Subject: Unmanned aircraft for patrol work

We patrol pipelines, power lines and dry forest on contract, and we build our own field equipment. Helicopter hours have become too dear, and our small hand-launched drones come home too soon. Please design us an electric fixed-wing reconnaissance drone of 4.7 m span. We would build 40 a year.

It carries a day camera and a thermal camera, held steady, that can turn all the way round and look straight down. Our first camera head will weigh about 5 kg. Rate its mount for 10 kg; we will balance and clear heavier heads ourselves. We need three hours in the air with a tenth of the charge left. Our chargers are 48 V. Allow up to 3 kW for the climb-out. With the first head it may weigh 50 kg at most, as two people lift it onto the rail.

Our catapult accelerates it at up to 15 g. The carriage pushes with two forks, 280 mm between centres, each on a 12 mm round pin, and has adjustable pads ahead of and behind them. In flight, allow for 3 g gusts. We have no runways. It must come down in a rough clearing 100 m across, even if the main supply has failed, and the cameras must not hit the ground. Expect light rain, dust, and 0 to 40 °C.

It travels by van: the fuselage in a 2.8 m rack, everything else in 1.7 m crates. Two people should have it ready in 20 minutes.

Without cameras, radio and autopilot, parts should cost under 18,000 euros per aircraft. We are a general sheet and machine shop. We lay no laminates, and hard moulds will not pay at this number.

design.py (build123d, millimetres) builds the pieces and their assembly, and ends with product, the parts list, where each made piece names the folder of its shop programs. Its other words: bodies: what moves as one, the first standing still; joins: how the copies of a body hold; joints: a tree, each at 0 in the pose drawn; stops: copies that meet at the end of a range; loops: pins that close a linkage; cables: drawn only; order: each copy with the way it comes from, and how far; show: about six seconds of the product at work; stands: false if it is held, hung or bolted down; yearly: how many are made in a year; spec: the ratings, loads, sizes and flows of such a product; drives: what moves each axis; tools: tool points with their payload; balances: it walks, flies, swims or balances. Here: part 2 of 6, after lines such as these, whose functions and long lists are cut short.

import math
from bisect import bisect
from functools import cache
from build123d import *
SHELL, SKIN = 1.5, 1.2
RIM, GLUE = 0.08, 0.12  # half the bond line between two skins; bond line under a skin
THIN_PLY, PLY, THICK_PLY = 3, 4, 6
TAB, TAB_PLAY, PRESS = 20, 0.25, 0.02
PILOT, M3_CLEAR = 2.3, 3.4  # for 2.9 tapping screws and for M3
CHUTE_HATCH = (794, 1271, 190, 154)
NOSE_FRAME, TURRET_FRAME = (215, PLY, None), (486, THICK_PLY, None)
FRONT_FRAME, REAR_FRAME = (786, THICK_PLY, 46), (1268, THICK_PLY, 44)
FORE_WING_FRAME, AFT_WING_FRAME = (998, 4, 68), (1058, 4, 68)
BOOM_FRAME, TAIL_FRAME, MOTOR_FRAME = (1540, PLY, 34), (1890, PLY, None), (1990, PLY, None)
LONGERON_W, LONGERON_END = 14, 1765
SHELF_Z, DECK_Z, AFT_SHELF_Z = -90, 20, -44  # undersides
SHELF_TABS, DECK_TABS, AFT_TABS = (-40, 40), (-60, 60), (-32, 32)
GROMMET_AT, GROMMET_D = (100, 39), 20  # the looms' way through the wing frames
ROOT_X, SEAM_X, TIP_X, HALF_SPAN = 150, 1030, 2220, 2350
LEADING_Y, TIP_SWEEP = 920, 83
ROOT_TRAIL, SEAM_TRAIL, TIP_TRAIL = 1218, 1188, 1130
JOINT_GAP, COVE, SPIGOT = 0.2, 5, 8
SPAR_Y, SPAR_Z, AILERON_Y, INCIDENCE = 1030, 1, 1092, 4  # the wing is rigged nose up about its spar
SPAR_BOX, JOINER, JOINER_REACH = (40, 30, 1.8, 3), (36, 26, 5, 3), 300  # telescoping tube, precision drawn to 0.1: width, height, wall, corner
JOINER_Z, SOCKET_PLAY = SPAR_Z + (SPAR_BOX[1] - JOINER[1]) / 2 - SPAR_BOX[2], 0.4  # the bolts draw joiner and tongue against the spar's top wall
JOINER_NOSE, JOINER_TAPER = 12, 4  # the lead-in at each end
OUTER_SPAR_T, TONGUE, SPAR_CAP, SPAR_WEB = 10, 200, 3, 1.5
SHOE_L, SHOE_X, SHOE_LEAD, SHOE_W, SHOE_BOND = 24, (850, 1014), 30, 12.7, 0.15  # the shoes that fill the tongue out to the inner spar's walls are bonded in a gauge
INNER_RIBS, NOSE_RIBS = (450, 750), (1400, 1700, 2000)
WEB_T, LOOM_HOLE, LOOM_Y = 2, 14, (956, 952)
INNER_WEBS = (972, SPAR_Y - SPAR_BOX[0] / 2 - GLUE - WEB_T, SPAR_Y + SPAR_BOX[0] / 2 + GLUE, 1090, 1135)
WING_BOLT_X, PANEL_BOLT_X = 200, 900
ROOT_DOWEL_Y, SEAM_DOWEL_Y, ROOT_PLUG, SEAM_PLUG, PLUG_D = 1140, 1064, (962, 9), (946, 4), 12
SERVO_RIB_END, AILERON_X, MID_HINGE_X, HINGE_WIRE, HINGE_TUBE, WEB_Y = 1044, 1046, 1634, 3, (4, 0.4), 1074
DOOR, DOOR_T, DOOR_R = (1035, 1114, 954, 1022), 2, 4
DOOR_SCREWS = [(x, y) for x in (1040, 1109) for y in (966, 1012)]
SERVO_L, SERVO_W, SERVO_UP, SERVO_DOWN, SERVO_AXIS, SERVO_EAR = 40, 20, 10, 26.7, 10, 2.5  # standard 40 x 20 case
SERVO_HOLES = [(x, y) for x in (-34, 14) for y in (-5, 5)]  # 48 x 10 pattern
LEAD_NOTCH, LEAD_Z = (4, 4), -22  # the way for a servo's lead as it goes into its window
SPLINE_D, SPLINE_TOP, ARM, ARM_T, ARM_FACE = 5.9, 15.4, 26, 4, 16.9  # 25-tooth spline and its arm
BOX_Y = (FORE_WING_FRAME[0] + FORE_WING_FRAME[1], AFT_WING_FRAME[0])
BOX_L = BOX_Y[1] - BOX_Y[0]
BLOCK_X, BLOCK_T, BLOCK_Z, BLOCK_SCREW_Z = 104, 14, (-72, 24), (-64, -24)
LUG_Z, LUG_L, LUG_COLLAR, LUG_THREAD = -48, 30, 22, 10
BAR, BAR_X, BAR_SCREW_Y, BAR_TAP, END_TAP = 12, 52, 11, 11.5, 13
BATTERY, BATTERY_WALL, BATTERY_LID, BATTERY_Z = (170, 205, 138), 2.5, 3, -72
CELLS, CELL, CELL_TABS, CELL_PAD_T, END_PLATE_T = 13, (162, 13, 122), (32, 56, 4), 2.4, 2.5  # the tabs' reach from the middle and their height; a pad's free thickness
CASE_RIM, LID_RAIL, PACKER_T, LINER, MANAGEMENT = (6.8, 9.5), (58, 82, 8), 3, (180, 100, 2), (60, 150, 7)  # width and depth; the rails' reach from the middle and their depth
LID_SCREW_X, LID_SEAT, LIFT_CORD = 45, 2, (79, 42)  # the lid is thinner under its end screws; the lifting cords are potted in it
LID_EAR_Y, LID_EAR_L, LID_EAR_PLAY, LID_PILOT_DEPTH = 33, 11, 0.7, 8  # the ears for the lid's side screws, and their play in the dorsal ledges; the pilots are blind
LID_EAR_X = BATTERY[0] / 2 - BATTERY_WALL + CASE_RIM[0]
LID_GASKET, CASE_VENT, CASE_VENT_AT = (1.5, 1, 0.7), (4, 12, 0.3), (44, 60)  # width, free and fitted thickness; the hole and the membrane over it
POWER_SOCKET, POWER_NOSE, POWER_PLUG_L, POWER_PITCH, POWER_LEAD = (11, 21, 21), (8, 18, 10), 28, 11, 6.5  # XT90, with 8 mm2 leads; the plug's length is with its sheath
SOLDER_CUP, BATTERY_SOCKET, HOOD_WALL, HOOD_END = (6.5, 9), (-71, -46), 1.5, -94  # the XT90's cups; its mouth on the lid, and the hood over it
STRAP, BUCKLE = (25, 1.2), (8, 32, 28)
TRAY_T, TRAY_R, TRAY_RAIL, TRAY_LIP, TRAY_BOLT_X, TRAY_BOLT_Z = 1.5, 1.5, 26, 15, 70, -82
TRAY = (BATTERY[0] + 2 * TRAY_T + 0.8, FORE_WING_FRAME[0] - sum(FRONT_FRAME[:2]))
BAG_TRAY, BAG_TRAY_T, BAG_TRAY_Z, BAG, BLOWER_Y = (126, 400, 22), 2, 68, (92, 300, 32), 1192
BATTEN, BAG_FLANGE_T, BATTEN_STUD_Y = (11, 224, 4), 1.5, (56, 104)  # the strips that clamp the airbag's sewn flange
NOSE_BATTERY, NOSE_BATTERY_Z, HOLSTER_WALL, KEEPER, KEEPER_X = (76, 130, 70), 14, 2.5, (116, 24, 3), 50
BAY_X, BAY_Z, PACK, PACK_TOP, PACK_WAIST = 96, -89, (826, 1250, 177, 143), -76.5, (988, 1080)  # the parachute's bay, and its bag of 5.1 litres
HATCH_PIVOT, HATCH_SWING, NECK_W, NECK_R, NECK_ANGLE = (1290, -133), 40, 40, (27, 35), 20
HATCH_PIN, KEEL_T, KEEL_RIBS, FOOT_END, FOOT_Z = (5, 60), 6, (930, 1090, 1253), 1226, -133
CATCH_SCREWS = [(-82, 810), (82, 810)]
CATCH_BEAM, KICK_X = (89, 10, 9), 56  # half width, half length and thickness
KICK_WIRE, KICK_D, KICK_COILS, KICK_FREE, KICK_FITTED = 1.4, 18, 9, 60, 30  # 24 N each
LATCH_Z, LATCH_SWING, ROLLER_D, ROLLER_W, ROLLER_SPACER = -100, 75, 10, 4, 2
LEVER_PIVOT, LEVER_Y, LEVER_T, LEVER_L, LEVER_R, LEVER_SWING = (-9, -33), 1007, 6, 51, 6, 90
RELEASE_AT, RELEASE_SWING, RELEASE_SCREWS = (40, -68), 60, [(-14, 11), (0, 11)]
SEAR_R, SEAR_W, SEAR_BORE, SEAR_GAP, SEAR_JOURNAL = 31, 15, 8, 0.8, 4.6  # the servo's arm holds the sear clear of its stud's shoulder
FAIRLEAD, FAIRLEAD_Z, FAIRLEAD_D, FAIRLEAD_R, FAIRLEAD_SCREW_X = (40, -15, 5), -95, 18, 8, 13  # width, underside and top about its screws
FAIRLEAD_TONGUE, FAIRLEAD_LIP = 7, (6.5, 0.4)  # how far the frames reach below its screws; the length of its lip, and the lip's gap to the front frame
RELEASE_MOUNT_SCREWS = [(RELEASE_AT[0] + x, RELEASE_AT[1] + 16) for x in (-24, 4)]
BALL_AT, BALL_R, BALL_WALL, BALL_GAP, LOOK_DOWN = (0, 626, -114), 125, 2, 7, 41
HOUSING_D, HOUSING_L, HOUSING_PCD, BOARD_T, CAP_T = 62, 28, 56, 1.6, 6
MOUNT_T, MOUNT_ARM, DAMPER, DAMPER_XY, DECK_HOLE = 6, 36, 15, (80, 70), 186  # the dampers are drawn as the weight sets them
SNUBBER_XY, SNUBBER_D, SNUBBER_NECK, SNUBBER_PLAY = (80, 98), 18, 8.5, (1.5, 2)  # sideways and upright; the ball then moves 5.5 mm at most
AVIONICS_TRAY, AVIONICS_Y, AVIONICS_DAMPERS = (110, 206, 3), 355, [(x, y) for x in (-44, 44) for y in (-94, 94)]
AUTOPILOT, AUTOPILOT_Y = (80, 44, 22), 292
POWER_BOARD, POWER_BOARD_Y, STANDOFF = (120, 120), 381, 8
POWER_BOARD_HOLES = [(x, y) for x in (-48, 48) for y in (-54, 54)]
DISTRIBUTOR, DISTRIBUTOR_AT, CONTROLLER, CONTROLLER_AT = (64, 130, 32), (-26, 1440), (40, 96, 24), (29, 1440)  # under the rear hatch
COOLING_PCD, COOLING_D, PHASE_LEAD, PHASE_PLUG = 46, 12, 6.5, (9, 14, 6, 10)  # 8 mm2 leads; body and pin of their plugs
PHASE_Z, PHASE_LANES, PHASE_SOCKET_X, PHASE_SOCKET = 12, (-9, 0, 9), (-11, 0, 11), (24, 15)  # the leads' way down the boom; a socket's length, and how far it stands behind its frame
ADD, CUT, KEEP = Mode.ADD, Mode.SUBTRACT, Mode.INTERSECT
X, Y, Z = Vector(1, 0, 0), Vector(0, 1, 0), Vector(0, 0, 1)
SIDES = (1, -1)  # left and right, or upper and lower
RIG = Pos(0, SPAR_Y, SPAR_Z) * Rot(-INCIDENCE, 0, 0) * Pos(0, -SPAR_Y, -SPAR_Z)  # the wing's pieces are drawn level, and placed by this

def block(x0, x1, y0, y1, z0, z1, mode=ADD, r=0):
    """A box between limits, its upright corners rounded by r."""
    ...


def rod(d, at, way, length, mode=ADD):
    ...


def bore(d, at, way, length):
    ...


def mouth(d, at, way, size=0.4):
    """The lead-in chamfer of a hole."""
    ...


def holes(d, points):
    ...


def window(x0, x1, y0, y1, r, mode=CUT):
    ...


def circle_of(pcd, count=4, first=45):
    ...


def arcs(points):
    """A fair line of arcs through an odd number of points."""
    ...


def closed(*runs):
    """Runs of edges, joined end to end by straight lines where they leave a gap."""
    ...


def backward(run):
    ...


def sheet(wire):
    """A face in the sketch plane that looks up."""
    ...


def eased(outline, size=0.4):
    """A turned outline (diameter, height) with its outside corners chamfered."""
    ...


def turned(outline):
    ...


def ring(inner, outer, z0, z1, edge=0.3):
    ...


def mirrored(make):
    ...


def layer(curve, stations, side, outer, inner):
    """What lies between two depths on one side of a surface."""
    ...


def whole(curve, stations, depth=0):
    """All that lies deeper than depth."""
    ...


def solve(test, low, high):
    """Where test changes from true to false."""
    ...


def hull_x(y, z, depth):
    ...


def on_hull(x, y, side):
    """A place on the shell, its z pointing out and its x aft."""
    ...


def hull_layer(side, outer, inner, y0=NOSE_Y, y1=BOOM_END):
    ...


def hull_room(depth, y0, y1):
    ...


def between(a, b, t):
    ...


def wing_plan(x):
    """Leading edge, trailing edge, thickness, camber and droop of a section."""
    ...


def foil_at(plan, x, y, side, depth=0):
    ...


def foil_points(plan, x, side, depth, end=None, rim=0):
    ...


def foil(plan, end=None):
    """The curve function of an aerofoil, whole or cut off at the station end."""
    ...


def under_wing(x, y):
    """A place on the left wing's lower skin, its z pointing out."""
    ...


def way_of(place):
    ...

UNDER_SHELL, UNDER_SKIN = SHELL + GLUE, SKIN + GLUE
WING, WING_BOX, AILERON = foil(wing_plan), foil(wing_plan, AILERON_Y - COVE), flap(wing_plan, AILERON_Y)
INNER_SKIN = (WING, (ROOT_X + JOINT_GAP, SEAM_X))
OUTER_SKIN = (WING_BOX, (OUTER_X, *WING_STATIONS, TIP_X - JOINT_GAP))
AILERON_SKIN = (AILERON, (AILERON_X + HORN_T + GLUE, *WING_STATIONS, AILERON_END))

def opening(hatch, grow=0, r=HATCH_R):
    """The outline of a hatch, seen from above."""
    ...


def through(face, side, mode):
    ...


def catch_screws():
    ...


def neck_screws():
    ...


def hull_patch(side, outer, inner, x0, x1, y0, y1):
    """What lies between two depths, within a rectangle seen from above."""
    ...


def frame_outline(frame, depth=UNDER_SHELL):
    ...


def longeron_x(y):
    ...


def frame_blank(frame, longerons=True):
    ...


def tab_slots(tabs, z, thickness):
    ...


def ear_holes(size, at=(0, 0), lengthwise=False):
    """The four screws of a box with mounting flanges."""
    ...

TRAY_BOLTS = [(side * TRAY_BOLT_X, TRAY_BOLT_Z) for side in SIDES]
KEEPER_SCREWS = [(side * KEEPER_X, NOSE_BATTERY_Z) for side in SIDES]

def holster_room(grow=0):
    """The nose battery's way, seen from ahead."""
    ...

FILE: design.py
def make_rear_battery_frame():
    with BuildPart() as part:
        with BuildSketch():
            frame_blank(REAR_FRAME)
            window(-66, 66, -26, 26, 18)
            for side in SIDES:
                window(side * 86, side * 102, 9, 33, 6)
            tab_slots(AFT_TABS, AFT_SHELF_Z, PLY)
            window(-NECK_W / 2 - 2, NECK_W / 2 + 2, -200, HATCH_PIVOT[1] + 27, 5)
            holes(4.5, TRAY_BOLTS)
        extrude(amount=REAR_FRAME[1])
    return part.part


def make_boom_frame():
    with BuildPart() as part:
        with BuildSketch():
            frame_blank(BOOM_FRAME)
            window(-58, 58, -28, 20, 16)
            for side in SIDES:
                window(side * 8, side * 40, -78, -54, 10)  # the post between them stands on the rear launch rest
            tab_slots(AFT_TABS, AFT_SHELF_Z, PLY)
        extrude(amount=BOOM_FRAME[1])
    return part.part


def make_tail_frame():
    with BuildPart() as part:
        with BuildSketch():
            frame_blank(TAIL_FRAME, longerons=False)
            add(frame_outline(TAIL_FRAME, 10), mode=CUT)
        extrude(amount=TAIL_FRAME[1])
    return part.part


PHASE_HOLES = circle_of(COOLING_PCD, 8, 225)[:3]


def make_motor_frame():
    """A baffle ahead of the scoop; it holds the sockets for the motor's three short leads."""
    with BuildPart() as part:
        with BuildSketch():
            frame_blank(MOTOR_FRAME, longerons=False)
            holes(PHASE_PLUG[0] + 0.2, [(x, PHASE_Z) for x in PHASE_SOCKET_X])
        extrude(amount=MOTOR_FRAME[1])
    return part.part


BOX_SCREWS = [*((side * (BLOCK_X + BLOCK_T / 2), z) for side in SIDES for z in BLOCK_SCREW_Z), *((side * BAR_X, BAG_TRAY_Z - BAR / 2) for side in SIDES),
              *((LEVER_PIVOT[0] + x, LEVER_PIVOT[1] + z) for x, z in RELEASE_SCREWS), *((side * FAIRLEAD_SCREW_X, FAIRLEAD_Z) for side in SIDES)]
FRONT_BOX_SCREWS, REAR_BOX_SCREWS = BOX_SCREWS + [RELEASE_AT], BOX_SCREWS + RELEASE_MOUNT_SCREWS
COUNTERSINK = 9  # ISO 10642 M4


def wing_frame_holes(front):
    """Diameter, countersink and centre of the drilled holes."""
    return [(4.5, COUNTERSINK, p) for p in (FRONT_BOX_SCREWS if front else REAR_BOX_SCREWS)] + [(4.5, 0, p) for p in TRAY_BOLTS]


def wing_frame(frame, front):
    thickness = frame[1]
    with BuildPart() as part:
        with BuildSketch():
            frame_blank(frame, longerons=False)
            window(-BAY_X, BAY_X, -220, BAY_Z, 10)
            window(-FAIRLEAD[0] / 2 - 2, FAIRLEAD[0] / 2 + 2, FAIRLEAD_Z - FAIRLEAD_TONGUE, BAY_Z + 6, 4, ADD)
            window(-72, 72, -12, 48, 16)
            for side in SIDES:
                holes(GROMMET_D, [(side * GROMMET_AT[0], GROMMET_AT[1])])
                window(side * BAG_TRAY[0] / 2, side * 150, 58, 90, 4)  # clear of the battery leads
                window(side * 66, side * 98, -68, -22, 10)
            window(-56, -26, -74, -38, 10)
        extrude(amount=thickness)
        for d, sink, (x, z) in wing_frame_holes(front):
            bore(d, (x, z, 0), Z, thickness)
            if sink:
                mouth(d, (x, z, thickness * front), -Z if front else Z, (sink - d) / 2)
    return part.part


def make_front_wing_frame():
    return wing_frame(FORE_WING_FRAME, True)


def make_rear_wing_frame():
    return wing_frame(AFT_WING_FRAME, False)


def longeron(y0, y1):
    edge = [(longeron_x(y), y) for y in (between(y0, y1, k / 24) for k in range(25))]
    with BuildPart() as part:
        with BuildSketch():
            add(sheet(closed(arcs(edge), arcs([(x - LONGERON_W, y) for x, y in edge[::-1]]))))
        extrude(amount=THICK_PLY)
    return part.part


def make_front_longeron():
    return longeron(NOSE_FRAME[0], FORE_WING_FRAME[0])


def make_rear_longeron():
    return longeron(sum(AFT_WING_FRAME[:2]), LONGERON_END)


SILLS = ((sum(FRONT_FRAME[:2]), FORE_WING_FRAME[0]), (sum(AFT_WING_FRAME[:2]), REAR_FRAME[0]))


def sill_plane(y0, y1):
    """Square to the belly, beside the left edge of the parachute's opening."""
    y, (start, end, front, rear) = (y0 + y1) / 2, CHUTE_HATCH
    place = on_hull(between(front, rear, (y - start) / (end - start)) / 2 + 11, y, -1)
    out = Vector(way_of(place).X, 0, way_of(place).Z).normalized()
    return Plane(place.position - Y * y, out, out.cross(Y))


def sill(y0, y1):
    """Keeps the edge of the opening from buckling between two frames."""
    plane = sill_plane(y0, y1)
    def inside(x, y):
        faces = [plane.from_local_coords((x, y, side * THICK_PLY / 2)) for side in SIDES]
        return all(p.X < hull_x(y, p.Z, UNDER_SHELL) for p in faces)
    edge = [(solve(lambda x: inside(x, y), -20, 12), y) for y in (between(y0 + GLUE, y1 - GLUE, k / 4) for k in range(5))]
    with BuildPart() as part:
        with BuildSketch():
            add(sheet(closed(arcs(edge), arcs([(x - LONGERON_W, y) for x, y in edge[::-1]]))))
        extrude(amount=THICK_PLY)
    return part.part


def make_front_sill():
    return sill(*SILLS[0])


def make_rear_sill():
    return sill(*SILLS[1])


def shelf_blank(front, rear, edge, tabs):
    """A plate between two frames, with tabs into both; edge gives its half width at a station."""
    y0, y1 = front[0] + front[1], rear[0]
    side = [(edge(y), y) for y in (between(y0, y1, k / 8) for k in range(9))]
    add(sheet(closed(arcs(side), arcs([(-x, y) for x, y in side[::-1]]))))
    for x in tabs:
        window(x - TAB / 2, x + TAB / 2, front[0], y1 + rear[1], 0, ADD)


TURRET_DAMPERS = [(a * DAMPER_XY[0], b * DAMPER_XY[1]) for a in SIDES for b in SIDES]
SNUBBERS = [(a * SNUBBER_XY[0], b * SNUBBER_XY[1]) for a in SIDES for b in SIDES]


def make_avionics_shelf():
    with BuildPart() as part:
        with BuildSketch():
            shelf_blank(NOSE_FRAME, TURRET_FRAME, lambda y: 62, SHELF_TABS)
            for y in (280, 364):
                window(-38, 38, y, y + 66, 14)
            holes(4.5, [(x, AVIONICS_Y + y) for x, y in AVIONICS_DAMPERS])
        extrude(amount=PLY)
    return part.part


def make_turret_deck():
    with BuildPart() as part:
        with BuildSketch():
            shelf_blank(TURRET_FRAME, FRONT_FRAME, lambda y: hull_x(y, DECK_Z + THICK_PLY, UNDER_SHELL), DECK_TABS)
            holes(DECK_HOLE, [BALL_AT[:2]])
            holes(6.6, [(x, BALL_AT[1] + y) for x, y in TURRET_DAMPERS + SNUBBERS])
        extrude(amount=THICK_PLY)
    return part.part


def make_aft_shelf():
    with BuildPart() as part:
        with BuildSketch():
            shelf_blank(REAR_FRAME, BOOM_FRAME, lambda y: 58, AFT_TABS)
            window(-34, 34, 1288, 1352, 14)
            holes(M3_CLEAR, ear_holes(DISTRIBUTOR, DISTRIBUTOR_AT, True) + ear_holes(CONTROLLER, CONTROLLER_AT, True))
        extrude(amount=PLY)
    return part.part


def avionics_taps():
    return ear_holes(AUTOPILOT, (0, AUTOPILOT_Y - AVIONICS_Y)) + [(x, y + POWER_BOARD_Y - AVIONICS_Y) for x, y in POWER_BOARD_HOLES]


def make_avionics_tray():
    """With the autopilot and the power board it swings on its dampers at 21 Hz."""
    with BuildPart() as part:
        with BuildSketch():
            RectangleRounded(*AVIONICS_TRAY[:2], 6)
            window(-34, 34, -16, 68, 10)
            holes(4.5, AVIONICS_DAMPERS)
            holes(3, avionics_taps())
        extrude(amount=AVIONICS_TRAY[2])
    return part.part


# ======== Centre box

def end_holes(points, depth=END_TAP):
    """M4 holes in both ends of a piece that spans the centre box."""
    for x, z in points:
        for end in SIDES:
            bore(4, (x, end * BOX_L / 2, z), Y * -end, depth)


def make_joiner_block():
    """Drawn flat: x is up the fuselage, y forward. Its socket sets the wing's incidence, and hangs on the joiner."""
    with BuildPart() as part:
        with BuildSketch():
            window(*BLOCK_Z, -BOX_L / 2, BOX_L / 2, 0, ADD)
            with Locations(Pos(SPAR_Z, 0) * Rot(0, 0, -INCIDENCE) * Pos(JOINER_Z - SPAR_Z - SOCKET_PLAY / 2, 0)):
                RectangleRounded(JOINER[1] + SOCKET_PLAY, JOINER[0] + SOCKET_PLAY, JOINER[3], mode=CUT)
            holes(LUG_THREAD, [(LUG_Z, 0)])
        extrude(amount=BLOCK_T)
        chamfer(part.faces().sort_by(Axis.Z)[-1].inner_wires().sort_by(SortBy.LENGTH)[-1].edges(), 0.4)
        end_holes([(z, BLOCK_T / 2) for z in BLOCK_SCREW_Z])
    return part.part


LAUNCH_LUG = [(0, -BLOCK_T), (LUG_THREAD, -BLOCK_T), (LUG_THREAD, -2.5), (7.7, -2.5), (7.7, 0), (LUG_COLLAR, 0), (LUG_COLLAR, 13), (12, 13), (12, LUG_L), (0, LUG_L)]
LUG_TOMMY = (4, LUG_L - 5)  # the hole that it is tightened by


def make_launch_lug():
    """The carriage's fork pushes on its pin with 3.3 kN; the collar carries that through the shell."""
    with BuildPart() as part:
        turned(eased(LAUNCH_LUG, 0.8))
        bore(LUG_TOMMY[0], (-8, 0, LUG_TOMMY[1]), X, 16)
    return part.part


def make_cross_bar():
    with BuildPart() as part:
        block(-BAR / 2, BAR / 2, -BOX_L / 2, BOX_L / 2, 0, BAR)
        end_holes([(0, BAR / 2)], BAR_TAP)
        for end in SIDES:
            bore(4, (0, end * BAR_SCREW_Y, 0), Z, BAR)
    return part.part


def tray_rails(width, length, height, thickness=TRAY_T):
    """A channel, bent to a radius of one thickness: its floor lies on z = 0."""
    with BuildSketch(Plane.XZ) as section:
        window(-width / 2, width / 2, 0, 2 * height, 2 * thickness, ADD)
        window(thickness - width / 2, width / 2 - thickness, thickness, 2 * height, thickness)
        window(-width, width, 0, height, 0, KEEP)
    extrude(section.sketch, length / 2, both=True)


TRAY_WINDOWS = [(a * 40, b * 48) for a in SIDES for b in SIDES]
TRAY_LIP_W, TRAY_WINDOW_D = 160, 56


def make_battery_tray():
    """Rails bent up, and a lip bent down at each end."""
    width, length = TRAY
    with BuildPart() as part:
        tray_rails(width, length - 2 * (TRAY_R + TRAY_T) - 4, TRAY_RAIL)
        with BuildSketch(Plane.YZ):
            window(-length / 2, length / 2, -2 * TRAY_LIP, TRAY_T, TRAY_R + TRAY_T, ADD)
            window(TRAY_T - length / 2, length / 2 - TRAY_T, -2 * TRAY_LIP, 0, TRAY_R)
            window(-length, length, TRAY_T - TRAY_LIP, TRAY_T, 0, KEEP)
        extrude(amount=TRAY_LIP_W / 2, both=True)
        for x, y in TRAY_WINDOWS:
            bore(TRAY_WINDOW_D, (x, y, 0), Z, TRAY_T)
        for x, z in TRAY_BOLTS:
            bore(4.5, (x, -length, z - BATTERY_Z + TRAY_T), Y, 2 * length)
    return part.part


BAG_TRAY_SCREWS = [(a * BAR_X, b * BAR_SCREW_Y) for a in SIDES for b in SIDES]
BATTEN_STUDS = [(a * BAR_X, b * y) for a in SIDES for b in SIDES for y in BATTEN_STUD_Y]
BLOWER_SCREWS = [(-24, -20), (24, 20)]


def make_airbag_tray():
    with BuildPart() as part:
        tray_rails(*BAG_TRAY, BAG_TRAY_T)
        for x, y in BAG_TRAY_SCREWS:
            bore(4.5, (x, y, 0), Z, BAG_TRAY_T)
        for x, y in BLOWER_SCREWS:
            bore(3, (x, BLOWER_Y - SPAR_Y + y, 0), Z, BAG_TRAY_T)
        for x, y in BATTEN_STUDS:
            bore(4, (x, y, 0), Z, BAG_TRAY_T)
    return part.part


def make_bag_batten():
    with BuildPart() as part:
        with BuildSketch():
            RectangleRounded(*BATTEN[:2], 3)
            holes(4.5, [(0, y) for x, y in BAG_TRAY_SCREWS + BATTEN_STUDS if x > 0])
        extrude(amount=BATTEN[2])
    return part.part


# ======== Battery modules

LID_END_SCREWS = [(a * LID_SCREW_X, b * (BATTERY[1] - CASE_RIM[0]) / 2, LID_SEAT) for a in SIDES for b in SIDES]  # with the height of their seats
LID_SIDE_SCREWS = [(a * (LID_EAR_X - CASE_RIM[0] / 2), b * LID_EAR_Y, BATTERY_LID) for a in SIDES for b in SIDES]
LID_SCREWS = LID_END_SCREWS + LID_SIDE_SCREWS
CASE_H, STACK_ROOM = BATTERY[2] - BATTERY_LID - 0.3, BATTERY[1] - 2 * (BATTERY_WALL + END_PLATE_T)
CASE_MOUTH = (BATTERY[0] - 2 * BATTERY_WALL, BATTERY[1] - 2 * CASE_RIM[0])
CELL_GAP = (STACK_ROOM - CELLS * CELL[1]) / (CELLS + 1)
CELL_Y, PAD_Y = ([(k - (count - 1) / 2) * (CELL[1] + CELL_GAP) for k in range(count)] for count in (CELLS, CELLS + 1))
SOCKET_Z, PACKER = BATTERY_LID + HOOD_WALL + POWER_SOCKET[1] / 2, (LID_RAIL[1] - LID_RAIL[0] - 2, STACK_ROOM - 5)  # over the lid's underside; width and length


def lid_ears(z0, z1):
    """Two on each long side, beside the lifting cords and clear of the strap."""
    for x, y, _ in LID_SIDE_SCREWS:
        block(math.copysign(LID_EAR_X - CASE_RIM[0], x), math.copysign(LID_EAR_X, x), y - LID_EAR_L / 2, y + LID_EAR_L / 2, z0, z1, r=2)


def make_battery_case():
    """Its end walls back the end plates, and its sides tie them together; the rims over the plates and the ears on its sides take the lid's screws."""
    width, length, _ = BATTERY
    x, y = width / 2 - BATTERY_WALL, length / 2 - BATTERY_WALL
    with BuildPart() as part:
        block(-width / 2, width / 2, -length / 2, length / 2, 0, CASE_H, r=4)
        chamfer(part.edges().group_by(Axis.Z)[0], 1.2)
        lid_ears(CASE_H - CASE_RIM[1], CASE_H)
        block(-x, x, -y, y, BATTERY_WALL, CASE_H, CUT, 1.2)
        for end in SIDES:
            block(-x - 1, x + 1, end * (length / 2 - CASE_RIM[0]), end * (y + 0.5), CASE_H - CASE_RIM[1], CASE_H)
        with BuildSketch(Plane.XY.offset(CASE_H)):
            Rectangle(*(size + 2 * LID_GASKET[0] for size in CASE_MOUTH))
        extrude(amount=-LID_GASKET[2], mode=CUT)
        for px, py, _ in LID_SCREWS:
            bore(PILOT, (px, py, CASE_H), -Z, LID_PILOT_DEPTH)
    return part.part


def make_lid_gasket():
    """Drawn at its free thickness; it lies in a rebate round the case's mouth, inside the lid's screws."""
    width, thick, _ = LID_GASKET
    with BuildPart() as part:
        with BuildSketch():
            Rectangle(*(size + 2 * width for size in CASE_MOUTH))
            Rectangle(*CASE_MOUTH, mode=CUT)
        extrude(amount=thick)
    return part.part


def make_end_plate():
    """Spreads the pads' pressure, and the stack's 1.25 kN at the launch, over the whole of the end cell."""
    with BuildPart() as part:
        with BuildSketch():
            RectangleRounded(CELL[0], CELL[2], 3)
        extrude(amount=END_PLATE_T)
    return part.part


def make_cell_pad():
    """Drawn at its free thickness. The fourteen of a module are squeezed from 34 mm to 26, and give 17 more as the cells swell by a tenth."""
    with BuildPart() as part:
        block(-CELL[0] / 2, CELL[0] / 2, -CELL_PAD_T / 2, CELL_PAD_T / 2, 0, CELL[2] - 1)
    return part.part


def make_battery_lid():
    """Two rails bear on the cells' shoulders through foam packers, and carry them, clear of their tabs, when the aircraft lands on its back.
    The socket is bonded all round into a hood over the lid, which also takes its solder cups; only its leads go down to the cells."""
    (width, length, _), (inner, outer, depth), (x, mouth_y) = BATTERY, LID_RAIL, BATTERY_SOCKET
    half, height, cups = POWER_SOCKET[0] / 2 + 0.1, POWER_SOCKET[1] / 2 + 0.1, mouth_y - POWER_SOCKET[2] - SOLDER_CUP[1]
    with BuildPart() as part:
        block(-width / 2, width / 2, -length / 2, length / 2, 0, BATTERY_LID, r=4)
        lid_ears(0, BATTERY_LID)
        for side in SIDES:
            block(side * inner, side * outer, -PACKER[1] / 2, PACKER[1] / 2, -depth, 0, r=2)
        block(x - half - HOOD_WALL, x + half + HOOD_WALL, HOOD_END, mouth_y, BATTERY_LID, SOCKET_Z + height + HOOD_WALL)
        with BuildSketch(Plane.XZ.offset(-mouth_y)):
            window(x - half, x + half, SOCKET_Z - height, SOCKET_Z + height, 2.1, ADD)
        extrude(amount=mouth_y - HOOD_END - HOOD_WALL, mode=CUT)
        block(x - half, x + half, HOOD_END + HOOD_WALL, cups - 2, 1.2 - depth, SOCKET_Z, CUT)
        block(x, -inner + 1, HOOD_END + HOOD_WALL, cups - 2, 1.2 - depth, 0, CUT)  # the leads' way
        bore(CASE_VENT[0], (*CASE_VENT_AT, 0), Z, BATTERY_LID)
        for px, py, seat in LID_END_SCREWS:
            block(px - 3.5, px + 3.5, py - math.copysign(3.5, py), math.copysign(length, py), seat, BATTERY_LID, CUT, 3)
        for px, py, _ in LID_SCREWS:
            bore(3.2, (px, py, 0), Z, BATTERY_LID)
        for a in SIDES:
            for b in SIDES:
                bore(3.5, (a * LIFT_CORD[0], b * LIFT_CORD[1], BATTERY_LID), -Z, BATTERY_LID + depth - 1.5)
    return part.part


def make_battery_strap():
    """Round a module and its tray: it holds the module when the aircraft lies on its back."""
    (width, thick), top = STRAP, CASE_H + BATTERY_LID
    side = [(TRAY[0] / 2, -TRAY_T), (TRAY[0] / 2, TRAY_RAIL - TRAY_T), (BATTERY[0] / 2, top)]
    with BuildPart() as part:
        with BuildSketch(Plane.XZ):
            for grow, mode in ((thick, ADD), (0, CUT)):
                points = [(x + grow, z + grow * rise) for (x, z), rise in zip(side, (-1, 0, 1))]
                Polygon(*points, *((-x, z) for x, z in points[::-1]), align=None, mode=mode)
        extrude(amount=width / 2, both=True)
        block(BATTERY[0] / 2 + 1, BATTERY[0] / 2 + 1 + BUCKLE[0], -BUCKLE[1] / 2, BUCKLE[1] / 2, top - 3 - BUCKLE[2], top - 3, r=2)
    return part.part


def power_nose(play=0, mode=ADD):
    """Two corners are cut off, as the key."""
    width, length, depth = POWER_NOSE
    with BuildSketch() as nose:
        Rectangle(width + play, length + play)
        chamfer(nose.vertices().group_by(Axis.Y)[0], 2)
    extrude(nose.sketch, -depth - play, mode=mode)


def make_battery_socket():
    width, length, depth = POWER_SOCKET
    with BuildPart() as part:
        block(-width / 2, width / 2, -length / 2, length / 2, -depth, 0, r=2)
        for side in SIDES:
            rod(SOLDER_CUP[0], (0, side * POWER_PITCH / 2, -depth), -Z, SOLDER_CUP[1])
        power_nose(0.05, CUT)
    return part.part


def make_battery_plug():
    """Its two leads leave aft, one over the other."""
    width, length, _ = POWER_SOCKET
    with BuildPart() as part:
        block(-width / 2, width / 2, -length / 2, length / 2, 0, POWER_PLUG_L, r=2)
        power_nose()
    return part.part


def make_cell_stack():
    """The cells stand apart by a pad, and are joined only by their welded tabs."""
    (width, thick, height), (inner, outer, rise) = CELL, CELL_TABS
    with BuildPart() as part:
        for y in CELL_Y:
            block(-width / 2, width / 2, y - thick / 2, y + thick / 2, 0, height, r=2)
        for k, (front, rear) in enumerate(zip(CELL_Y[:1] + CELL_Y, CELL_Y + CELL_Y[-1:])):
            side = 1 if k % 2 else -1
            block(side * inner, side * outer, front - 1, rear + 1, height, height + rise)
    return part.part


def make_management_board():
    """Hangs under the lid, between the two rows of tabs."""
    width, length, height = MANAGEMENT
    with BuildPart() as part:
        block(-width / 2, width / 2, -length / 2, length / 2, -BOARD_T, 0, r=2)
        block(3 - width / 2, width / 2 - 3, -length / 2, length / 2, -height, -BOARD_T, r=2)
    return part.part


HOLSTER_L, HOLSTER_FLANGE = NOSE_BATTERY[1] - NOSE_FRAME[1] - GLUE, 9


def make_battery_holster():
    """Ahead of the nose frame, its z pointing forward. The battery in it brings the centre of gravity to a quarter of the mean chord."""
    with BuildPart() as part:
        block(*holster_room(HOLSTER_WALL), 0, HOLSTER_L + HOLSTER_WALL, r=3 + HOLSTER_WALL)
        block(*holster_room(10), 0, 3, r=10)
        block(-KEEPER[0] / 2, KEEPER[0] / 2, NOSE_BATTERY_Z - KEEPER[1] / 2, NOSE_BATTERY_Z + KEEPER[1] / 2, 0, HOLSTER_FLANGE, r=6)
        block(*holster_room(), 0, HOLSTER_L, CUT, 3)
        block(*holster_room(-12), 0, HOLSTER_L + HOLSTER_WALL, CUT, 8)
        for x, y in KEEPER_SCREWS:
            bore(5, (x, y, 0), Z, HOLSTER_FLANGE)
    return part.part


def make_battery_keeper():
    with BuildPart() as part:
        with BuildSketch():
            RectangleRounded(*KEEPER[:2], 6)
            holes(4.5, [(x, 0) for x, _ in KEEPER_SCREWS])
        extrude(amount=KEEPER[2])
    return part.part

# ======== Parachute, airbag and release

SPOKE, NECK_EYE, PIN_HOLE, HINGE_WING = 8, 12, HATCH_PIN[0] + 0.2, 56


def make_hatch_hinge():
    """Bonded to the belly and the frame. The open hatch levers the neck over the sloped floor, and so off the pin."""
    (y, z), half, front = HATCH_PIVOT, NECK_W / 2 + 0.4, sum(REAR_FRAME[:2]) + GLUE
    with BuildPart() as part:
        block(-HATCH_PIN[1] / 2, HATCH_PIN[1] / 2, front, y + 12, z - 20, z + 9)
        for side in SIDES:
            block(side * half, side * HINGE_WING, front, front + 6, z - 20, z + 26)
        add(hull_room(UNDER_SHELL, front, y + 12), mode=KEEP)
        with Locations(Pos(0, y, z) * Rot(HATCH_SWING - NECK_ANGLE, 0, 0)):
            block(-half, half, -30, 30, -SPOKE / 2, 30, CUT)
        bore(NECK_EYE + 1, (-half, y, z), X, 2 * half)
        bore(PIN_HOLE, (-NECK_W, y, z), X, 2 * NECK_W)  # the pin is bonded in
    return part.part


def make_hatch_neck():
    """A goose neck round the opening's rear edge. Its hook hangs on the pin; shut, the hatch lies against the frame and keeps it there."""
    y, z = HATCH_PIVOT
    with BuildPart() as part:
        with BuildSketch(Plane.YZ):
            with Locations((y, z)):
                Circle(NECK_R[1])
                Circle(NECK_R[0], mode=CUT)
                Rectangle(80, 80, rotation=180 - NECK_ANGLE, align=(Align.MIN, Align.MIN), mode=KEEP)
            window(FOOT_END, y - NECK_R[0] - 1, z - 20, FOOT_Z, 0, ADD)
        extrude(amount=NECK_W / 2, both=True)
        add(hull_room(UNDER_SHELL + KEEL_T + 0.02, FOOT_END, y), mode=KEEP)
        with BuildSketch(Plane.YZ):
            with Locations(Pos(y, z) * Rot(0, 0, 180 - NECK_ANGLE)):
                window(0, NECK_R[1] - 0.5, -SPOKE / 2, SPOKE / 2, 0, ADD)
                Circle(NECK_EYE / 2)
            holes(PIN_HOLE, [(y, z)])
            Polygon((y - PIN_HOLE / 2, z), (y - PIN_HOLE / 2 - 1, z - 8), (y + PIN_HOLE / 2 + 1, z - 8), (y + PIN_HOLE / 2, z), align=None, mode=CUT)
        extrude(amount=NECK_W / 2, both=True)
        for place in neck_screws():
            bore(2.8, place.position, -way_of(place), 30)
    return part.part


def chute_half_width(y):
    start, end, front, rear = CHUTE_HATCH
    return between(front, rear, (y - start) / (end - start)) / 2


def keel_blank(outer, inner, grow=0):
    y0, y1 = KEEL_RIBS[0], KEEL_RIBS[-1] + 10
    side = [(10 + grow, y0 + 5), (10 + grow, KEEL_RIBS[1]), (NECK_W / 2 + grow, FOOT_END), (NECK_W / 2 + grow, y1 - 5)]
    with BuildSketch(mode=Mode.PRIVATE) as outline:
        Polygon(*side, *((-x, y) for x, y in side[::-1]), align=None)
        for y in KEEL_RIBS:
            half = chute_half_width(y) - 10 + grow
            window(-half, half, y - grow, y + 10 + grow, 3, ADD)
    return hull_layer(-1, outer, inner, y0, y1) & Solid.extrude(outline.face(), Z * -200)


def make_hatch_keel():
    """A spine with three ribs, which lead the neck's moment into the hatch's curved sides."""
    with BuildPart() as part:
        add(keel_blank(UNDER_SHELL, UNDER_SHELL + KEEL_T))
        for place in neck_screws():
            bore(3.8, place.position, -way_of(place), 30)
    return part.part


CATCH_Y = sum(FRONT_FRAME[:2]) + ARM_FACE + 1.2  # its front face, clear of the latch's arm
KICK_Y, KICK_Z = CATCH_SCREWS[0][1], BATTERY_Z - TRAY_T - KICK_FITTED


def make_hatch_catch():
    """A ramp draws the hatch shut; behind it the lip curves about the latch's axis, so that no load turns the servo.
    The springs on its two towers push the front edge 30 mm out, and the wind does the rest. The towers' spigots stop on the battery tray."""
    (width, length, thick), bore_d = CATCH_BEAM, KICK_D - 2 * KICK_WIRE
    with BuildPart() as part:
        with BuildSketch(Plane.XZ.offset(-CATCH_Y)):
            window(-9, 18, -180, LATCH_Z - 11, 0, ADD)
            Polygon((-2, LATCH_Z - 21.2), (-10, LATCH_Z - 16), (-10, LATCH_Z - 21.2), align=None, mode=CUT)
            with BuildSketch(mode=Mode.PRIVATE) as track:
                with Locations((0, LATCH_Z)):
                    Circle(ARM + ROLLER_D / 2 + 3)
                    Circle(ARM - ROLLER_D / 2 - 0.02, mode=CUT)
                window(-30, 7, -200, 0, 0, KEEP)
            add(track.sketch, mode=CUT)
        extrude(amount=-8)
        for side in SIDES:
            rod(KICK_D + 1, (side * KICK_X, KICK_Y, KICK_Z), -Z, 80)
        add(hull_room(UNDER_SHELL + 3, KICK_Y - length, KICK_Y + length), mode=KEEP)
        add(hull_patch(-1, UNDER_SHELL, UNDER_SHELL + thick, -width, width, KICK_Y - length, KICK_Y + length))
        for side in SIDES:
            seat = (side * KICK_X, KICK_Y, KICK_Z)
            rod(bore_d - 0.3, seat, Z, 3)  # the end coil is set in epoxy
            rod(bore_d - 1, seat, Z, KICK_FITTED - 0.02)
            bore(9, Vector(seat) + Z * KICK_FITTED, -Z, 70)
        for place in catch_screws():
            bore(PILOT, place.position, -way_of(place), 16)
    return part.part


def make_kick_spring():
    with BuildPart() as part:
        turned([(KICK_D - 2 * KICK_WIRE, 0), (KICK_D, 0), (KICK_D, KICK_FITTED), (KICK_D - 2 * KICK_WIRE, KICK_FITTED)])
    return part.part


PACK_DIP = FAIRLEAD_Z + FAIRLEAD[1] - 4


def make_parachute():
    """Its bag is tied to the hatch, which leaves ahead of the riser and draws it out."""
    with BuildPart() as part:
        add(Solid.extrude(Pos(0, 0, PACK_TOP) * opening(PACK, r=20), Z * -120))
        fillet(part.faces().sort_by(Axis.Z)[-1].edges(), 10)
        add(hull_room(SHELL + 0.03, *PACK[:2]), mode=KEEP)
        add(keel_blank(0, UNDER_SHELL + KEEL_T + 0.1, 1), mode=CUT)
        block(-BAY_X, BAY_X, *PACK_WAIST, BAY_Z - 2, 0, CUT)  # under the wing frames
        block(-26, 26, PACK_WAIST[0] + 4, PACK_WAIST[1] - 4, PACK_DIP, 0, CUT, 8)  # under the fairlead
        block(-NECK_W / 2 - 3, NECK_W / 2 + 3, FOOT_END - 2, HATCH_PIVOT[0], -200, 0, CUT)  # clear of the neck's foot
    return part.part


BAG_END, NECK_D, BLOWER, BLOWER_FOOT = BLOWER_Y - 48, 20, (60, 56, 24), 4.5


def make_airbag():
    """A flange of webbing is sewn across its floor, and stands out on both sides."""
    (width, length, height), middle, reach = BAG, SPAR_Y - BAG_END, BAR_X + BATTEN[0] / 2
    with BuildPart() as part:
        block(-width / 2, width / 2, -length, 0, 0, height, r=18)
        fillet(part.faces().sort_by(Axis.Z)[-1].edges(), 10)
        block(-reach, reach, middle - BATTEN[1] / 2, middle + BATTEN[1] / 2, 0, BAG_FLANGE_T, r=3)
        for x, y in BAG_TRAY_SCREWS + BATTEN_STUDS:
            bore(4.5, (x, middle + y, 0), Z, BAG_FLANGE_T)
        rod(NECK_D + 1, (0, -2, BLOWER[2] / 2 + 1), Y, 20)
        bore(NECK_D, (0, -10, BLOWER[2] / 2 + 1), Y, 30)
    return part.part


def make_blower():
    width, length, height = BLOWER
    with BuildPart() as part:
        block(-width / 2, width / 2, -length / 2, length / 2, 0, BLOWER_FOOT, r=5)
        rod(length - 4, (0, 0, 0), Z, height)
        rod(NECK_D, (0, -42, height / 2 + 1), Y, 24)
        bore(NECK_D - 3, (0, -42, height / 2 + 1), Y, 42)
        bore(30, (0, 0, height), -Z, 14)
        for x, y in BLOWER_SCREWS:
            bore(3.2, (x, y, 0), Z, BLOWER_FOOT)
    return part.part


def make_bag_clamp():
    with BuildPart() as part:
        ring(NECK_D + 1, NECK_D + 2.6, 0, 7, 0.2)
        block(-5, 5, NECK_D / 2 + 0.9, NECK_D / 2 + 4.5, 0.5, 6.5)
    return part.part


RELEASE_BLOCK, LEVER_SLOT, RELEASE_BEVEL, LEVER_PIN = (-22, 6.5, -6.5, 17), LEVER_T + 0.6, 4, (5, 20)  # round the lever's pivot
EYE_POCKET, EYE_KEEPER = (13.5, 12.5), (20, 8.6)  # the far wall and the ceiling of the riser eye's pocket; the end and the underside of the lip beyond it


def make_release_bracket():
    """The slot's ceiling stops the lever at both ends of its swing.
    A lip comes down to 0.6 mm over the lever's hump, and shuts the riser's eye of 4 mm wire in at its seat until the lever falls."""
    x0, x1, z0, z1 = RELEASE_BLOCK
    slot = LEVER_Y + LEVER_T / 2 - SPAR_Y
    with BuildPart() as part:
        block(x0, x1, -BOX_L / 2, BOX_L / 2, z0, z1)
        chamfer(part.edges().filter_by(Axis.Y).group_by(Axis.Z)[0].sort_by(Axis.X)[-1], RELEASE_BEVEL)
        block(x0, x1, slot - LEVER_SLOT / 2, slot + LEVER_SLOT / 2, z0, LEVER_R + 0.05, CUT)
        block(x1, EYE_KEEPER[0], -BOX_L / 2, BOX_L / 2, EYE_KEEPER[1], z1)
        block(x1, EYE_POCKET[0], -BOX_L / 2, BOX_L / 2, EYE_KEEPER[1], EYE_POCKET[1], CUT)
        bore(LEVER_PIN[0] - PRESS, (0, -BOX_L / 2, 0), Y, LEVER_PIN[1] + 2)
        end_holes(RELEASE_SCREWS)
    return part.part


def make_release_lever():
    """The riser's eye hangs between the pivot and the hump; the tip passes a fifth of its pull to the sear."""
    heel = math.radians(90 + LEVER_SWING)
    tangent = Vector(math.cos(heel), math.sin(heel)) * LEVER_R
    corner = tangent + Vector(-math.sin(heel), math.cos(heel)) * 5
    sole = RELEASE_AT[1] + SEAR_R - LEVER_PIVOT[1]
    with BuildPart() as part:
        with BuildSketch():
            with BuildLine():
                Polyline(tangent, corner, (-2, -LEVER_R), (4, -10), (14, -10), (38, sole), (LEVER_L, sole), (LEVER_L, sole + 5), (18, LEVER_R + 2), (11, LEVER_R), (0, LEVER_R))
                RadiusArc((0, LEVER_R), tangent, -LEVER_R)
            make_face()
            holes(LEVER_PIN[0] + 0.05, [(0, 0)])
        extrude(amount=LEVER_T)
    return part.part


def make_sear():
    """Its nose is round about its own stud, which takes the opening shock; the servo's arm only swings it."""
    with BuildPart() as part:
        with BuildSketch():
            window(0, SEAR_R + 1, -SEAR_W / 2, SEAR_W / 2, 0, ADD)
            Circle(SEAR_R, mode=KEEP)
            Circle(SEAR_W / 2)
            holes(SEAR_BORE, [(0, 0)])
            holes(M3_CLEAR, [(ARM, 0)])
        extrude(amount=LEVER_T)
    return part.part


SEAR_Y = BOX_Y[1] - SERVO_DOWN - 1 - ARM_FACE - LEVER_T  # its front face
STUD_SHOULDER = round(SEAR_Y - SEAR_GAP - BOX_Y[0], 1)
SEAR_STUD = [(0, 0), (14, 0), (14, STUD_SHOULDER), (SEAR_BORE - 0.05, STUD_SHOULDER), (SEAR_BORE - 0.05, STUD_SHOULDER + SEAR_JOURNAL), (0, STUD_SHOULDER + SEAR_JOURNAL)]


def make_sear_stud():
    with BuildPart() as part:
        turned(eased(SEAR_STUD))
        bore(4, (0, 0, 0), Z, 20)
    return part.part


RISER_Y, FAIRLEAD_Y = LEVER_Y + LEVER_T / 2, BOX_Y[0] + FAIRLEAD_D / 2
FAIRLEAD_REBATE = -FAIRLEAD_TONGUE - FAIRLEAD_LIP[1]


def make_fairlead():
    """Leads the riser out beside the centre of gravity: the aircraft comes down on its back, its nose a little low. The riser bends round its bell mouth.
    Its throat lies in the lever's plane, flush with the front frame, so the riser's eye passes straight off the lever and through it; a lip under that frame closes the bell mouth."""
    (width, low, high), nose, throat = FAIRLEAD, -BOX_L / 2 - FAIRLEAD_LIP[0], FAIRLEAD_Y - SPAR_Y
    with BuildPart() as part:
        block(-width / 2, width / 2, nose - FAIRLEAD_R, BOX_L / 2, low, high)
        bore(FAIRLEAD_D, (0, throat, low), Z, high - low)
        fillet(part.edges().filter_by(GeomType.CIRCLE).sort_by(Axis.Z)[0], FAIRLEAD_R)
        block(-width / 2, width / 2, nose - FAIRLEAD_R, nose, low, high, CUT)
        block(-FAIRLEAD_D / 2, FAIRLEAD_D / 2, nose, throat, FAIRLEAD_REBATE, high, CUT)
        chamfer(part.edges().group_by(Axis.Z)[-1].filter_by(lambda edge: abs(edge.center().X) < FAIRLEAD_D / 2 + 1 and edge.center().Y < 0), 1)
        block(-width / 2, width / 2, nose, -BOX_L / 2, FAIRLEAD_REBATE, high, CUT)
        end_holes([(side * FAIRLEAD_SCREW_X, 0) for side in SIDES])
    return part.part


RISER, LINK_WIRE, RISER_EYE = 6, 4, (7, 32)  # sleeved cord of 30 kN, spliced to a steel link: its inside width and length


def make_riser_eye():
    """Its origin is the inside of its upper bow."""
    width, length = RISER_EYE
    with BuildPart() as part:
        with BuildSketch():
            with Locations((0, -length / 2)):
                SlotOverall(length + 2 * LINK_WIRE, width + 2 * LINK_WIRE, rotation=90)
                SlotOverall(length, width, rotation=90, mode=CUT)
        extrude(amount=LINK_WIRE / 2, both=True)
        fillet(part.edges().filter_by(Axis.Z, reverse=True), LINK_WIRE * 0.45)
    return part.part


def servo_pocket():
    """The room of a servo's case and lead under its ears, and the pilots of its screws."""
    block(0, SERVO_AXIS + LEAD_NOTCH[0], -LEAD_NOTCH[1] / 2, LEAD_NOTCH[1] / 2, LEAD_Z - 3, 1, CUT)
    block(SERVO_AXIS - SERVO_L - 0.3, SERVO_AXIS + 0.3, -SERVO_W / 2 - 0.3, SERVO_W / 2 + 0.3, -SERVO_DOWN - 0.3, 1, CUT)
    for x, y in SERVO_HOLES:
        bore(PILOT, (x, y, 0), -Z, 9)


def make_release_mount():
    """Drawn in the servo's frame."""
    with BuildPart() as part:
        block(-40, 20, -13, 18, -SERVO_DOWN - 1, 0, r=3)
        servo_pocket()
        block(-30.3, 21, -10.3, 10.3, -SERVO_DOWN - 2, -12, CUT)
        for x, z in RELEASE_MOUNT_SCREWS:
            rod(11, (x - RELEASE_AT[0], z - RELEASE_AT[1], -SERVO_DOWN - 1), Z, 14)
            bore(5, (x - RELEASE_AT[0], z - RELEASE_AT[1], -SERVO_DOWN - 1), Z, 10)
    return part.part


# ======== Wings

def skin(surface, side, left=True, cut=None):
    with BuildPart() as part:
        add(layer(*surface, side, 0, SKIN))
        if cut:
            cut()
        if not left:
            mirror(about=Plane.YZ, mode=Mode.REPLACE)
    return part.part


BOLT_WELLS = [(12, WING_BOLT_X), (11, PANEL_BOLT_X)]


def bolt_wells():
    for d, x in BOLT_WELLS:
        bore(d, (x, SPAR_Y, 0), Z, 40)


def door_outline(grow=0):
    x0, x1, y0, y1 = DOOR
    face = sheet(Wire.make_polygon([(x0 - grow, y0 - grow), (x1 + grow, y0 - grow), (x1 + grow, y1 + grow), (x0 - grow, y1 + grow)]))
    return face.fillet_2d(DOOR_R + grow, face.vertices())


def door_cutout():
    through(door_outline(), -1, CUT)


HINGE_NOTCH, HINGE_NOTCH_R = (8, 6, 36), 3  # width, reach behind the hinge line and length


def hinge_notch():
    width, reach, length = HINGE_NOTCH
    block(MID_HINGE_X - width / 2, MID_HINGE_X + width / 2, AILERON_Y + reach - length, AILERON_Y + reach, -30, 30, CUT, HINGE_NOTCH_R)


def make_left_inner_top_skin():
    return skin(INNER_SKIN, 1, True, bolt_wells)


def make_right_inner_top_skin():
    return skin(INNER_SKIN, 1, False, bolt_wells)


def make_left_inner_bottom_skin():
    return skin(INNER_SKIN, -1)


def make_right_inner_bottom_skin():
    return skin(INNER_SKIN, -1, False)


def make_left_outer_top_skin():
    return skin(OUTER_SKIN, 1)


def make_right_outer_top_skin():
    return skin(OUTER_SKIN, 1, False)


def make_left_outer_bottom_skin():
    return skin(OUTER_SKIN, -1, True, door_cutout)


def make_right_outer_bottom_skin():
    return skin(OUTER_SKIN, -1, False, door_cutout)


def make_aileron_skin_a():
    """On top of the left aileron, and under the right one."""
    return skin(AILERON_SKIN, 1, True, hinge_notch)


def make_aileron_skin_b():
    return skin(AILERON_SKIN, -1, True, hinge_notch)


def rib_outline(plan, x, end, datum):
    """A rib inside the skins at x, cut off at the station end; its x runs aft from datum."""
    upper, lower = (arcs([(p.Y - datum, p.Z) for p in foil_points(plan, x, side, UNDER_SKIN, end)]) for side in SIDES)
    return sheet(closed(upper, backward(lower)))


def inner_rib(x, thickness, round_holes, lightened=True):
    with BuildPart() as part:
        with BuildSketch():
            add(rib_outline(wing_plan, x + thickness, wing_plan(x)[1] - 16, SPAR_Y))
            with Locations((0, SPAR_Z)):
                RectangleRounded(SPAR_BOX[0] + 0.2, SPAR_BOX[1] + 0.2, SPAR_BOX[3], mode=CUT)
            if lightened:
                window(46, 84, -5, 5, 4.9)
            for d, (y, z) in round_holes:
                holes(d, [(y - SPAR_Y, z)])
        extrude(amount=thickness)
    return part.part


def make_root_rib():
    return inner_rib(ROOT_X, THICK_PLY, [(PLUG_D + 0.1, ROOT_PLUG), (8.1, (ROOT_DOWEL_Y, 0))])


def bay_rib(k, nose):
    """The part of a rib ahead of or behind the spar's webs; the other webs drop into its slots."""
    x = INNER_RIBS[k]
    y0, y1 = (LEADING_Y, INNER_WEBS[1] - GLUE) if nose else (INNER_WEBS[2] + WEB_T + GLUE, ROOT_TRAIL)
    with BuildPart() as part:
        with BuildSketch():
            add(rib_outline(wing_plan, x + THIN_PLY, wing_plan(x)[1] - 16, SPAR_Y))
            window(y0 - SPAR_Y, y1 - SPAR_Y, -30, 30, 0, KEEP)
            for y in (y - SPAR_Y for y in INNER_WEBS if y0 < y < y1):
                window(y - TAB_PLAY / 2, y + WEB_T + TAB_PLAY / 2, -TAB_PLAY / 2, 30, 0)
            if nose:
                holes(LOOM_HOLE, [(LOOM_Y[k] - SPAR_Y, 5)])
        extrude(amount=THIN_PLY)
    return part.part


def make_first_rib():
    return bay_rib(0, False)


def make_first_rib_nose():
    return bay_rib(0, True)


def make_second_rib():
    return bay_rib(1, False)


def make_second_rib_nose():
    return bay_rib(1, True)


def make_end_rib():
    """It shuts the aileron's hinge wire in."""
    return inner_rib(SEAM_X - THICK_PLY, THICK_PLY, [(PLUG_D + 0.1, SEAM_PLUG), (6.2, (SEAM_DOWEL_Y, 0))], lightened=False)


def nose_rib(x):
    with BuildPart() as part:
        with BuildSketch():
            add(rib_outline(wing_plan, x + THIN_PLY, SPAR_Y - OUTER_SPAR_T / 2, SPAR_Y))
        extrude(amount=THIN_PLY)
    return part.part


def make_first_nose_rib():
    return nose_rib(NOSE_RIBS[0])


def make_second_nose_rib():
    return nose_rib(NOSE_RIBS[1])


def make_third_nose_rib():
    return nose_rib(NOSE_RIBS[2])


def box_tube(size, x0, x1):
    width, height, wall, corner = size
    with BuildSketch(Plane.YZ.offset(x0)) as section:
        RectangleRounded(width, height, corner)
        RectangleRounded(width - 2 * wall, height - 2 * wall, corner - wall, mode=CUT) if corner > wall else Rectangle(width - 2 * wall, height - 2 * wall, mode=CUT)
    extrude(section.sketch, x1 - x0)


SPAR_HOLES, TONGUE_TAP = [(6.2, WING_BOLT_X), (5.2, PANEL_BOLT_X)], 18
JOINER_END, INNER_SPAR_X = ROOT_X + JOINER_REACH, (ROOT_X + JOINT_GAP, SEAM_X)


def make_joiner():
    with BuildPart() as part:
        box_tube(JOINER, -JOINER_END, JOINER_END)
        for side in SIDES:
            bore(6, (side * WING_BOLT_X, 0, -20), Z, 40)
    return part.part


def make_joiner_plug():
    """Leads the joiner into blocks and spars; z = 0 is the joiner's end."""
    width, height, wall, corner = JOINER
    with BuildPart() as part:
        for z, less in ((0, 0.4), (JOINER_NOSE, 2 * JOINER_TAPER)):
            with BuildSketch(Plane.XY.offset(z)):
                RectangleRounded(width - less, height - less, corner)
        loft()
        block(wall + 0.1 - width / 2, width / 2 - wall - 0.1, wall + 0.1 - height / 2, height / 2 - wall - 0.1, -10, 0, r=1)
        block(-10, 10, -5, 5, -10, JOINER_NOSE - 3, CUT, 2)
    return part.part


def make_inner_spar():
    with BuildPart() as part:
        box_tube(SPAR_BOX, *INNER_SPAR_X)
        for d, x in SPAR_HOLES:
            bore(d, (x, 0, 0), Z, SPAR_BOX[1])
    return part.part


def web_edge(plan, x0, x1, y0, y1, side, inset=0):
    """Where an upright web between the stations y0 and y1 meets a skin."""
    return [(x, side * (min(abs(foil_at(plan, x, y, side, UNDER_SKIN).Z) for y in (y0, y1)) - inset)) for x in (between(x0, x1, k / 8) for k in range(9))]


def web_outline(plan, x0, x1, y0, y1):
    return sheet(Wire.make_polygon(web_edge(plan, x0, x1, y0, y1, 1) + web_edge(plan, x0, x1, y0, y1, -1)[::-1]))


def inner_web(k):
    """From the root rib to the end rib, bonded to both skins. The two beside the spar are bonded to it as well; the others cross the ribs."""
    y = INNER_WEBS[k]
    with BuildPart() as part:
        with BuildSketch():
            add(web_outline(wing_plan, ROOT_X + JOINT_GAP + THICK_PLY + GLUE, SEAM_X - THICK_PLY - GLUE, y, y + WEB_T))
            if abs(y - SPAR_Y) > SPAR_BOX[0]:
                for x in INNER_RIBS:
                    window(x - TAB_PLAY / 2, x + THIN_PLY + TAB_PLAY / 2, -30, TAB_PLAY / 2, 0)
        extrude(amount=WEB_T)
    return part.part


def make_nose_web():
    return inner_web(0)


def make_front_spar_web():
    return inner_web(1)


def make_rear_spar_web():
    return inner_web(2)


def make_middle_web():
    return inner_web(3)


def make_trailing_web():
    return inner_web(4)


WEB_END, SPAR_FACES = TIP_X - SPIGOT - 0.2, (SPAR_Y - OUTER_SPAR_T / 2, SPAR_Y + OUTER_SPAR_T / 2)
TONGUE_H, SPAR_ROOT, SPAR_LANDS = JOINER[1], SERVO_RIB_END + 26, (1124, 1260, *NOSE_RIBS, 2110)


def spar_pockets():
    """Between the lands that the ribs bear on. Tongue and root stay solid: the launch bends them aft with 120 N m."""
    corners = []
    for x0, x1 in zip(SPAR_LANDS, SPAR_LANDS[1:]):
        upper, lower = (web_edge(wing_plan, x0 + 8, x1 - 5, *SPAR_FACES, side, SPAR_CAP) for side in SIDES)
        corners.append([(x, round(z, 1)) for x, z in (lower[0], lower[-1], upper[-1], upper[0])])
    faces = [sheet(Wire.make_polygon(points)) for points in corners]
    return [face.fillet_2d(3.5, face.vertices()) for face in faces]


def make_outer_spar():
    """Drawn flat: a channel between the skins, and a tongue that slides into the inner spar."""
    with BuildPart() as part:
        with BuildSketch() as outline:
            upper, lower = ([(x, JOINER_Z + side * TONGUE_H / 2) for x in (SEAM_X - TONGUE, SERVO_RIB_END)] + web_edge(wing_plan, SPAR_ROOT, WEB_END, *SPAR_FACES, side)
                            for side in SIDES)
            Polygon(*lower, *upper[::-1], align=None)
            chamfer(outline.vertices().group_by(Axis.X)[0], 2)
        extrude(amount=OUTER_SPAR_T)
        for face in spar_pockets():
            add(Solid.extrude(Pos(0, 0, SPAR_WEB) * face, Z * OUTER_SPAR_T), mode=CUT)
        bore(5, (PANEL_BOLT_X, JOINER_Z + TONGUE_H / 2, OUTER_SPAR_T / 2), -Y, TONGUE_TAP)
    return part.part


SHOE = (SHOE_W, TONGUE_H, 1.5)  # width, height, corner


def make_tongue_shoe():
    """Its inner end is mitred to lead the tongue in; +y is away from the tongue."""
    width, height, corner = SHOE
    with BuildPart() as part:
        with BuildSketch(Plane.YZ.offset(SHOE_L / 2)):
            RectangleRounded(width, height, corner)
        extrude(amount=-2 * SHOE_L)
        with Locations(Pos(-SHOE_L / 2, 0, 0) * Rot(0, 0, -SHOE_LEAD)):
            block(-50, 0, -30, 30, -height, height, CUT)
    return part.part


def make_rear_web():
    with BuildPart() as part:
        with BuildSketch():
            add(web_outline(wing_plan, SERVO_RIB_END, WEB_END, WEB_Y, WEB_Y + THIN_PLY))
        extrude(amount=THIN_PLY)
    return part.part


def make_left_root_fairing():
    x0 = 108
    with BuildPart() as part:
        add(whole(WING, (x0, ROOT_X)))
        add(RIG.inverse() * hull_room(-GLUE, LEADING_Y, ROOT_TRAIL), mode=CUT)
        with BuildSketch(Plane.YZ.offset(x0)):
            with Locations((SPAR_Y, SPAR_Z)):
                RectangleRounded(JOINER[0] + 1, JOINER[1] + 1, JOINER[3])
            with Locations((ROOT_DOWEL_Y, 0)):
                Circle(4.1)
            with Locations(ROOT_PLUG):
                Circle(PLUG_D / 2 + 0.05)
            window(978, 1004, -10, 18, 6, ADD)
            window(1058, 1126, -7, 7, 5, ADD)
        extrude(amount=ROOT_X - x0, mode=CUT)
        mouth(8.2, (ROOT_X, ROOT_DOWEL_Y, 0), -X, 0.8)
    return part.part


def make_right_root_fairing():
    return mirrored(make_left_root_fairing)


def end_rib(plan, hinge, x0, x1):
    """Inside the skins ahead of the control surface, and flush with them beside it."""
    add(whole(foil(plan, hinge - COVE + 2), (x0, x1), UNDER_SKIN))
    add(whole(foil(plan), (x0, x1)) & Solid.make_box(x1 - x0 + 2, 200, 60, Plane((x0 - 1, hinge - COVE + JOINT_GAP, -30))))


def door_screws():
    return [under_wing(x, y) for x, y in DOOR_SCREWS]
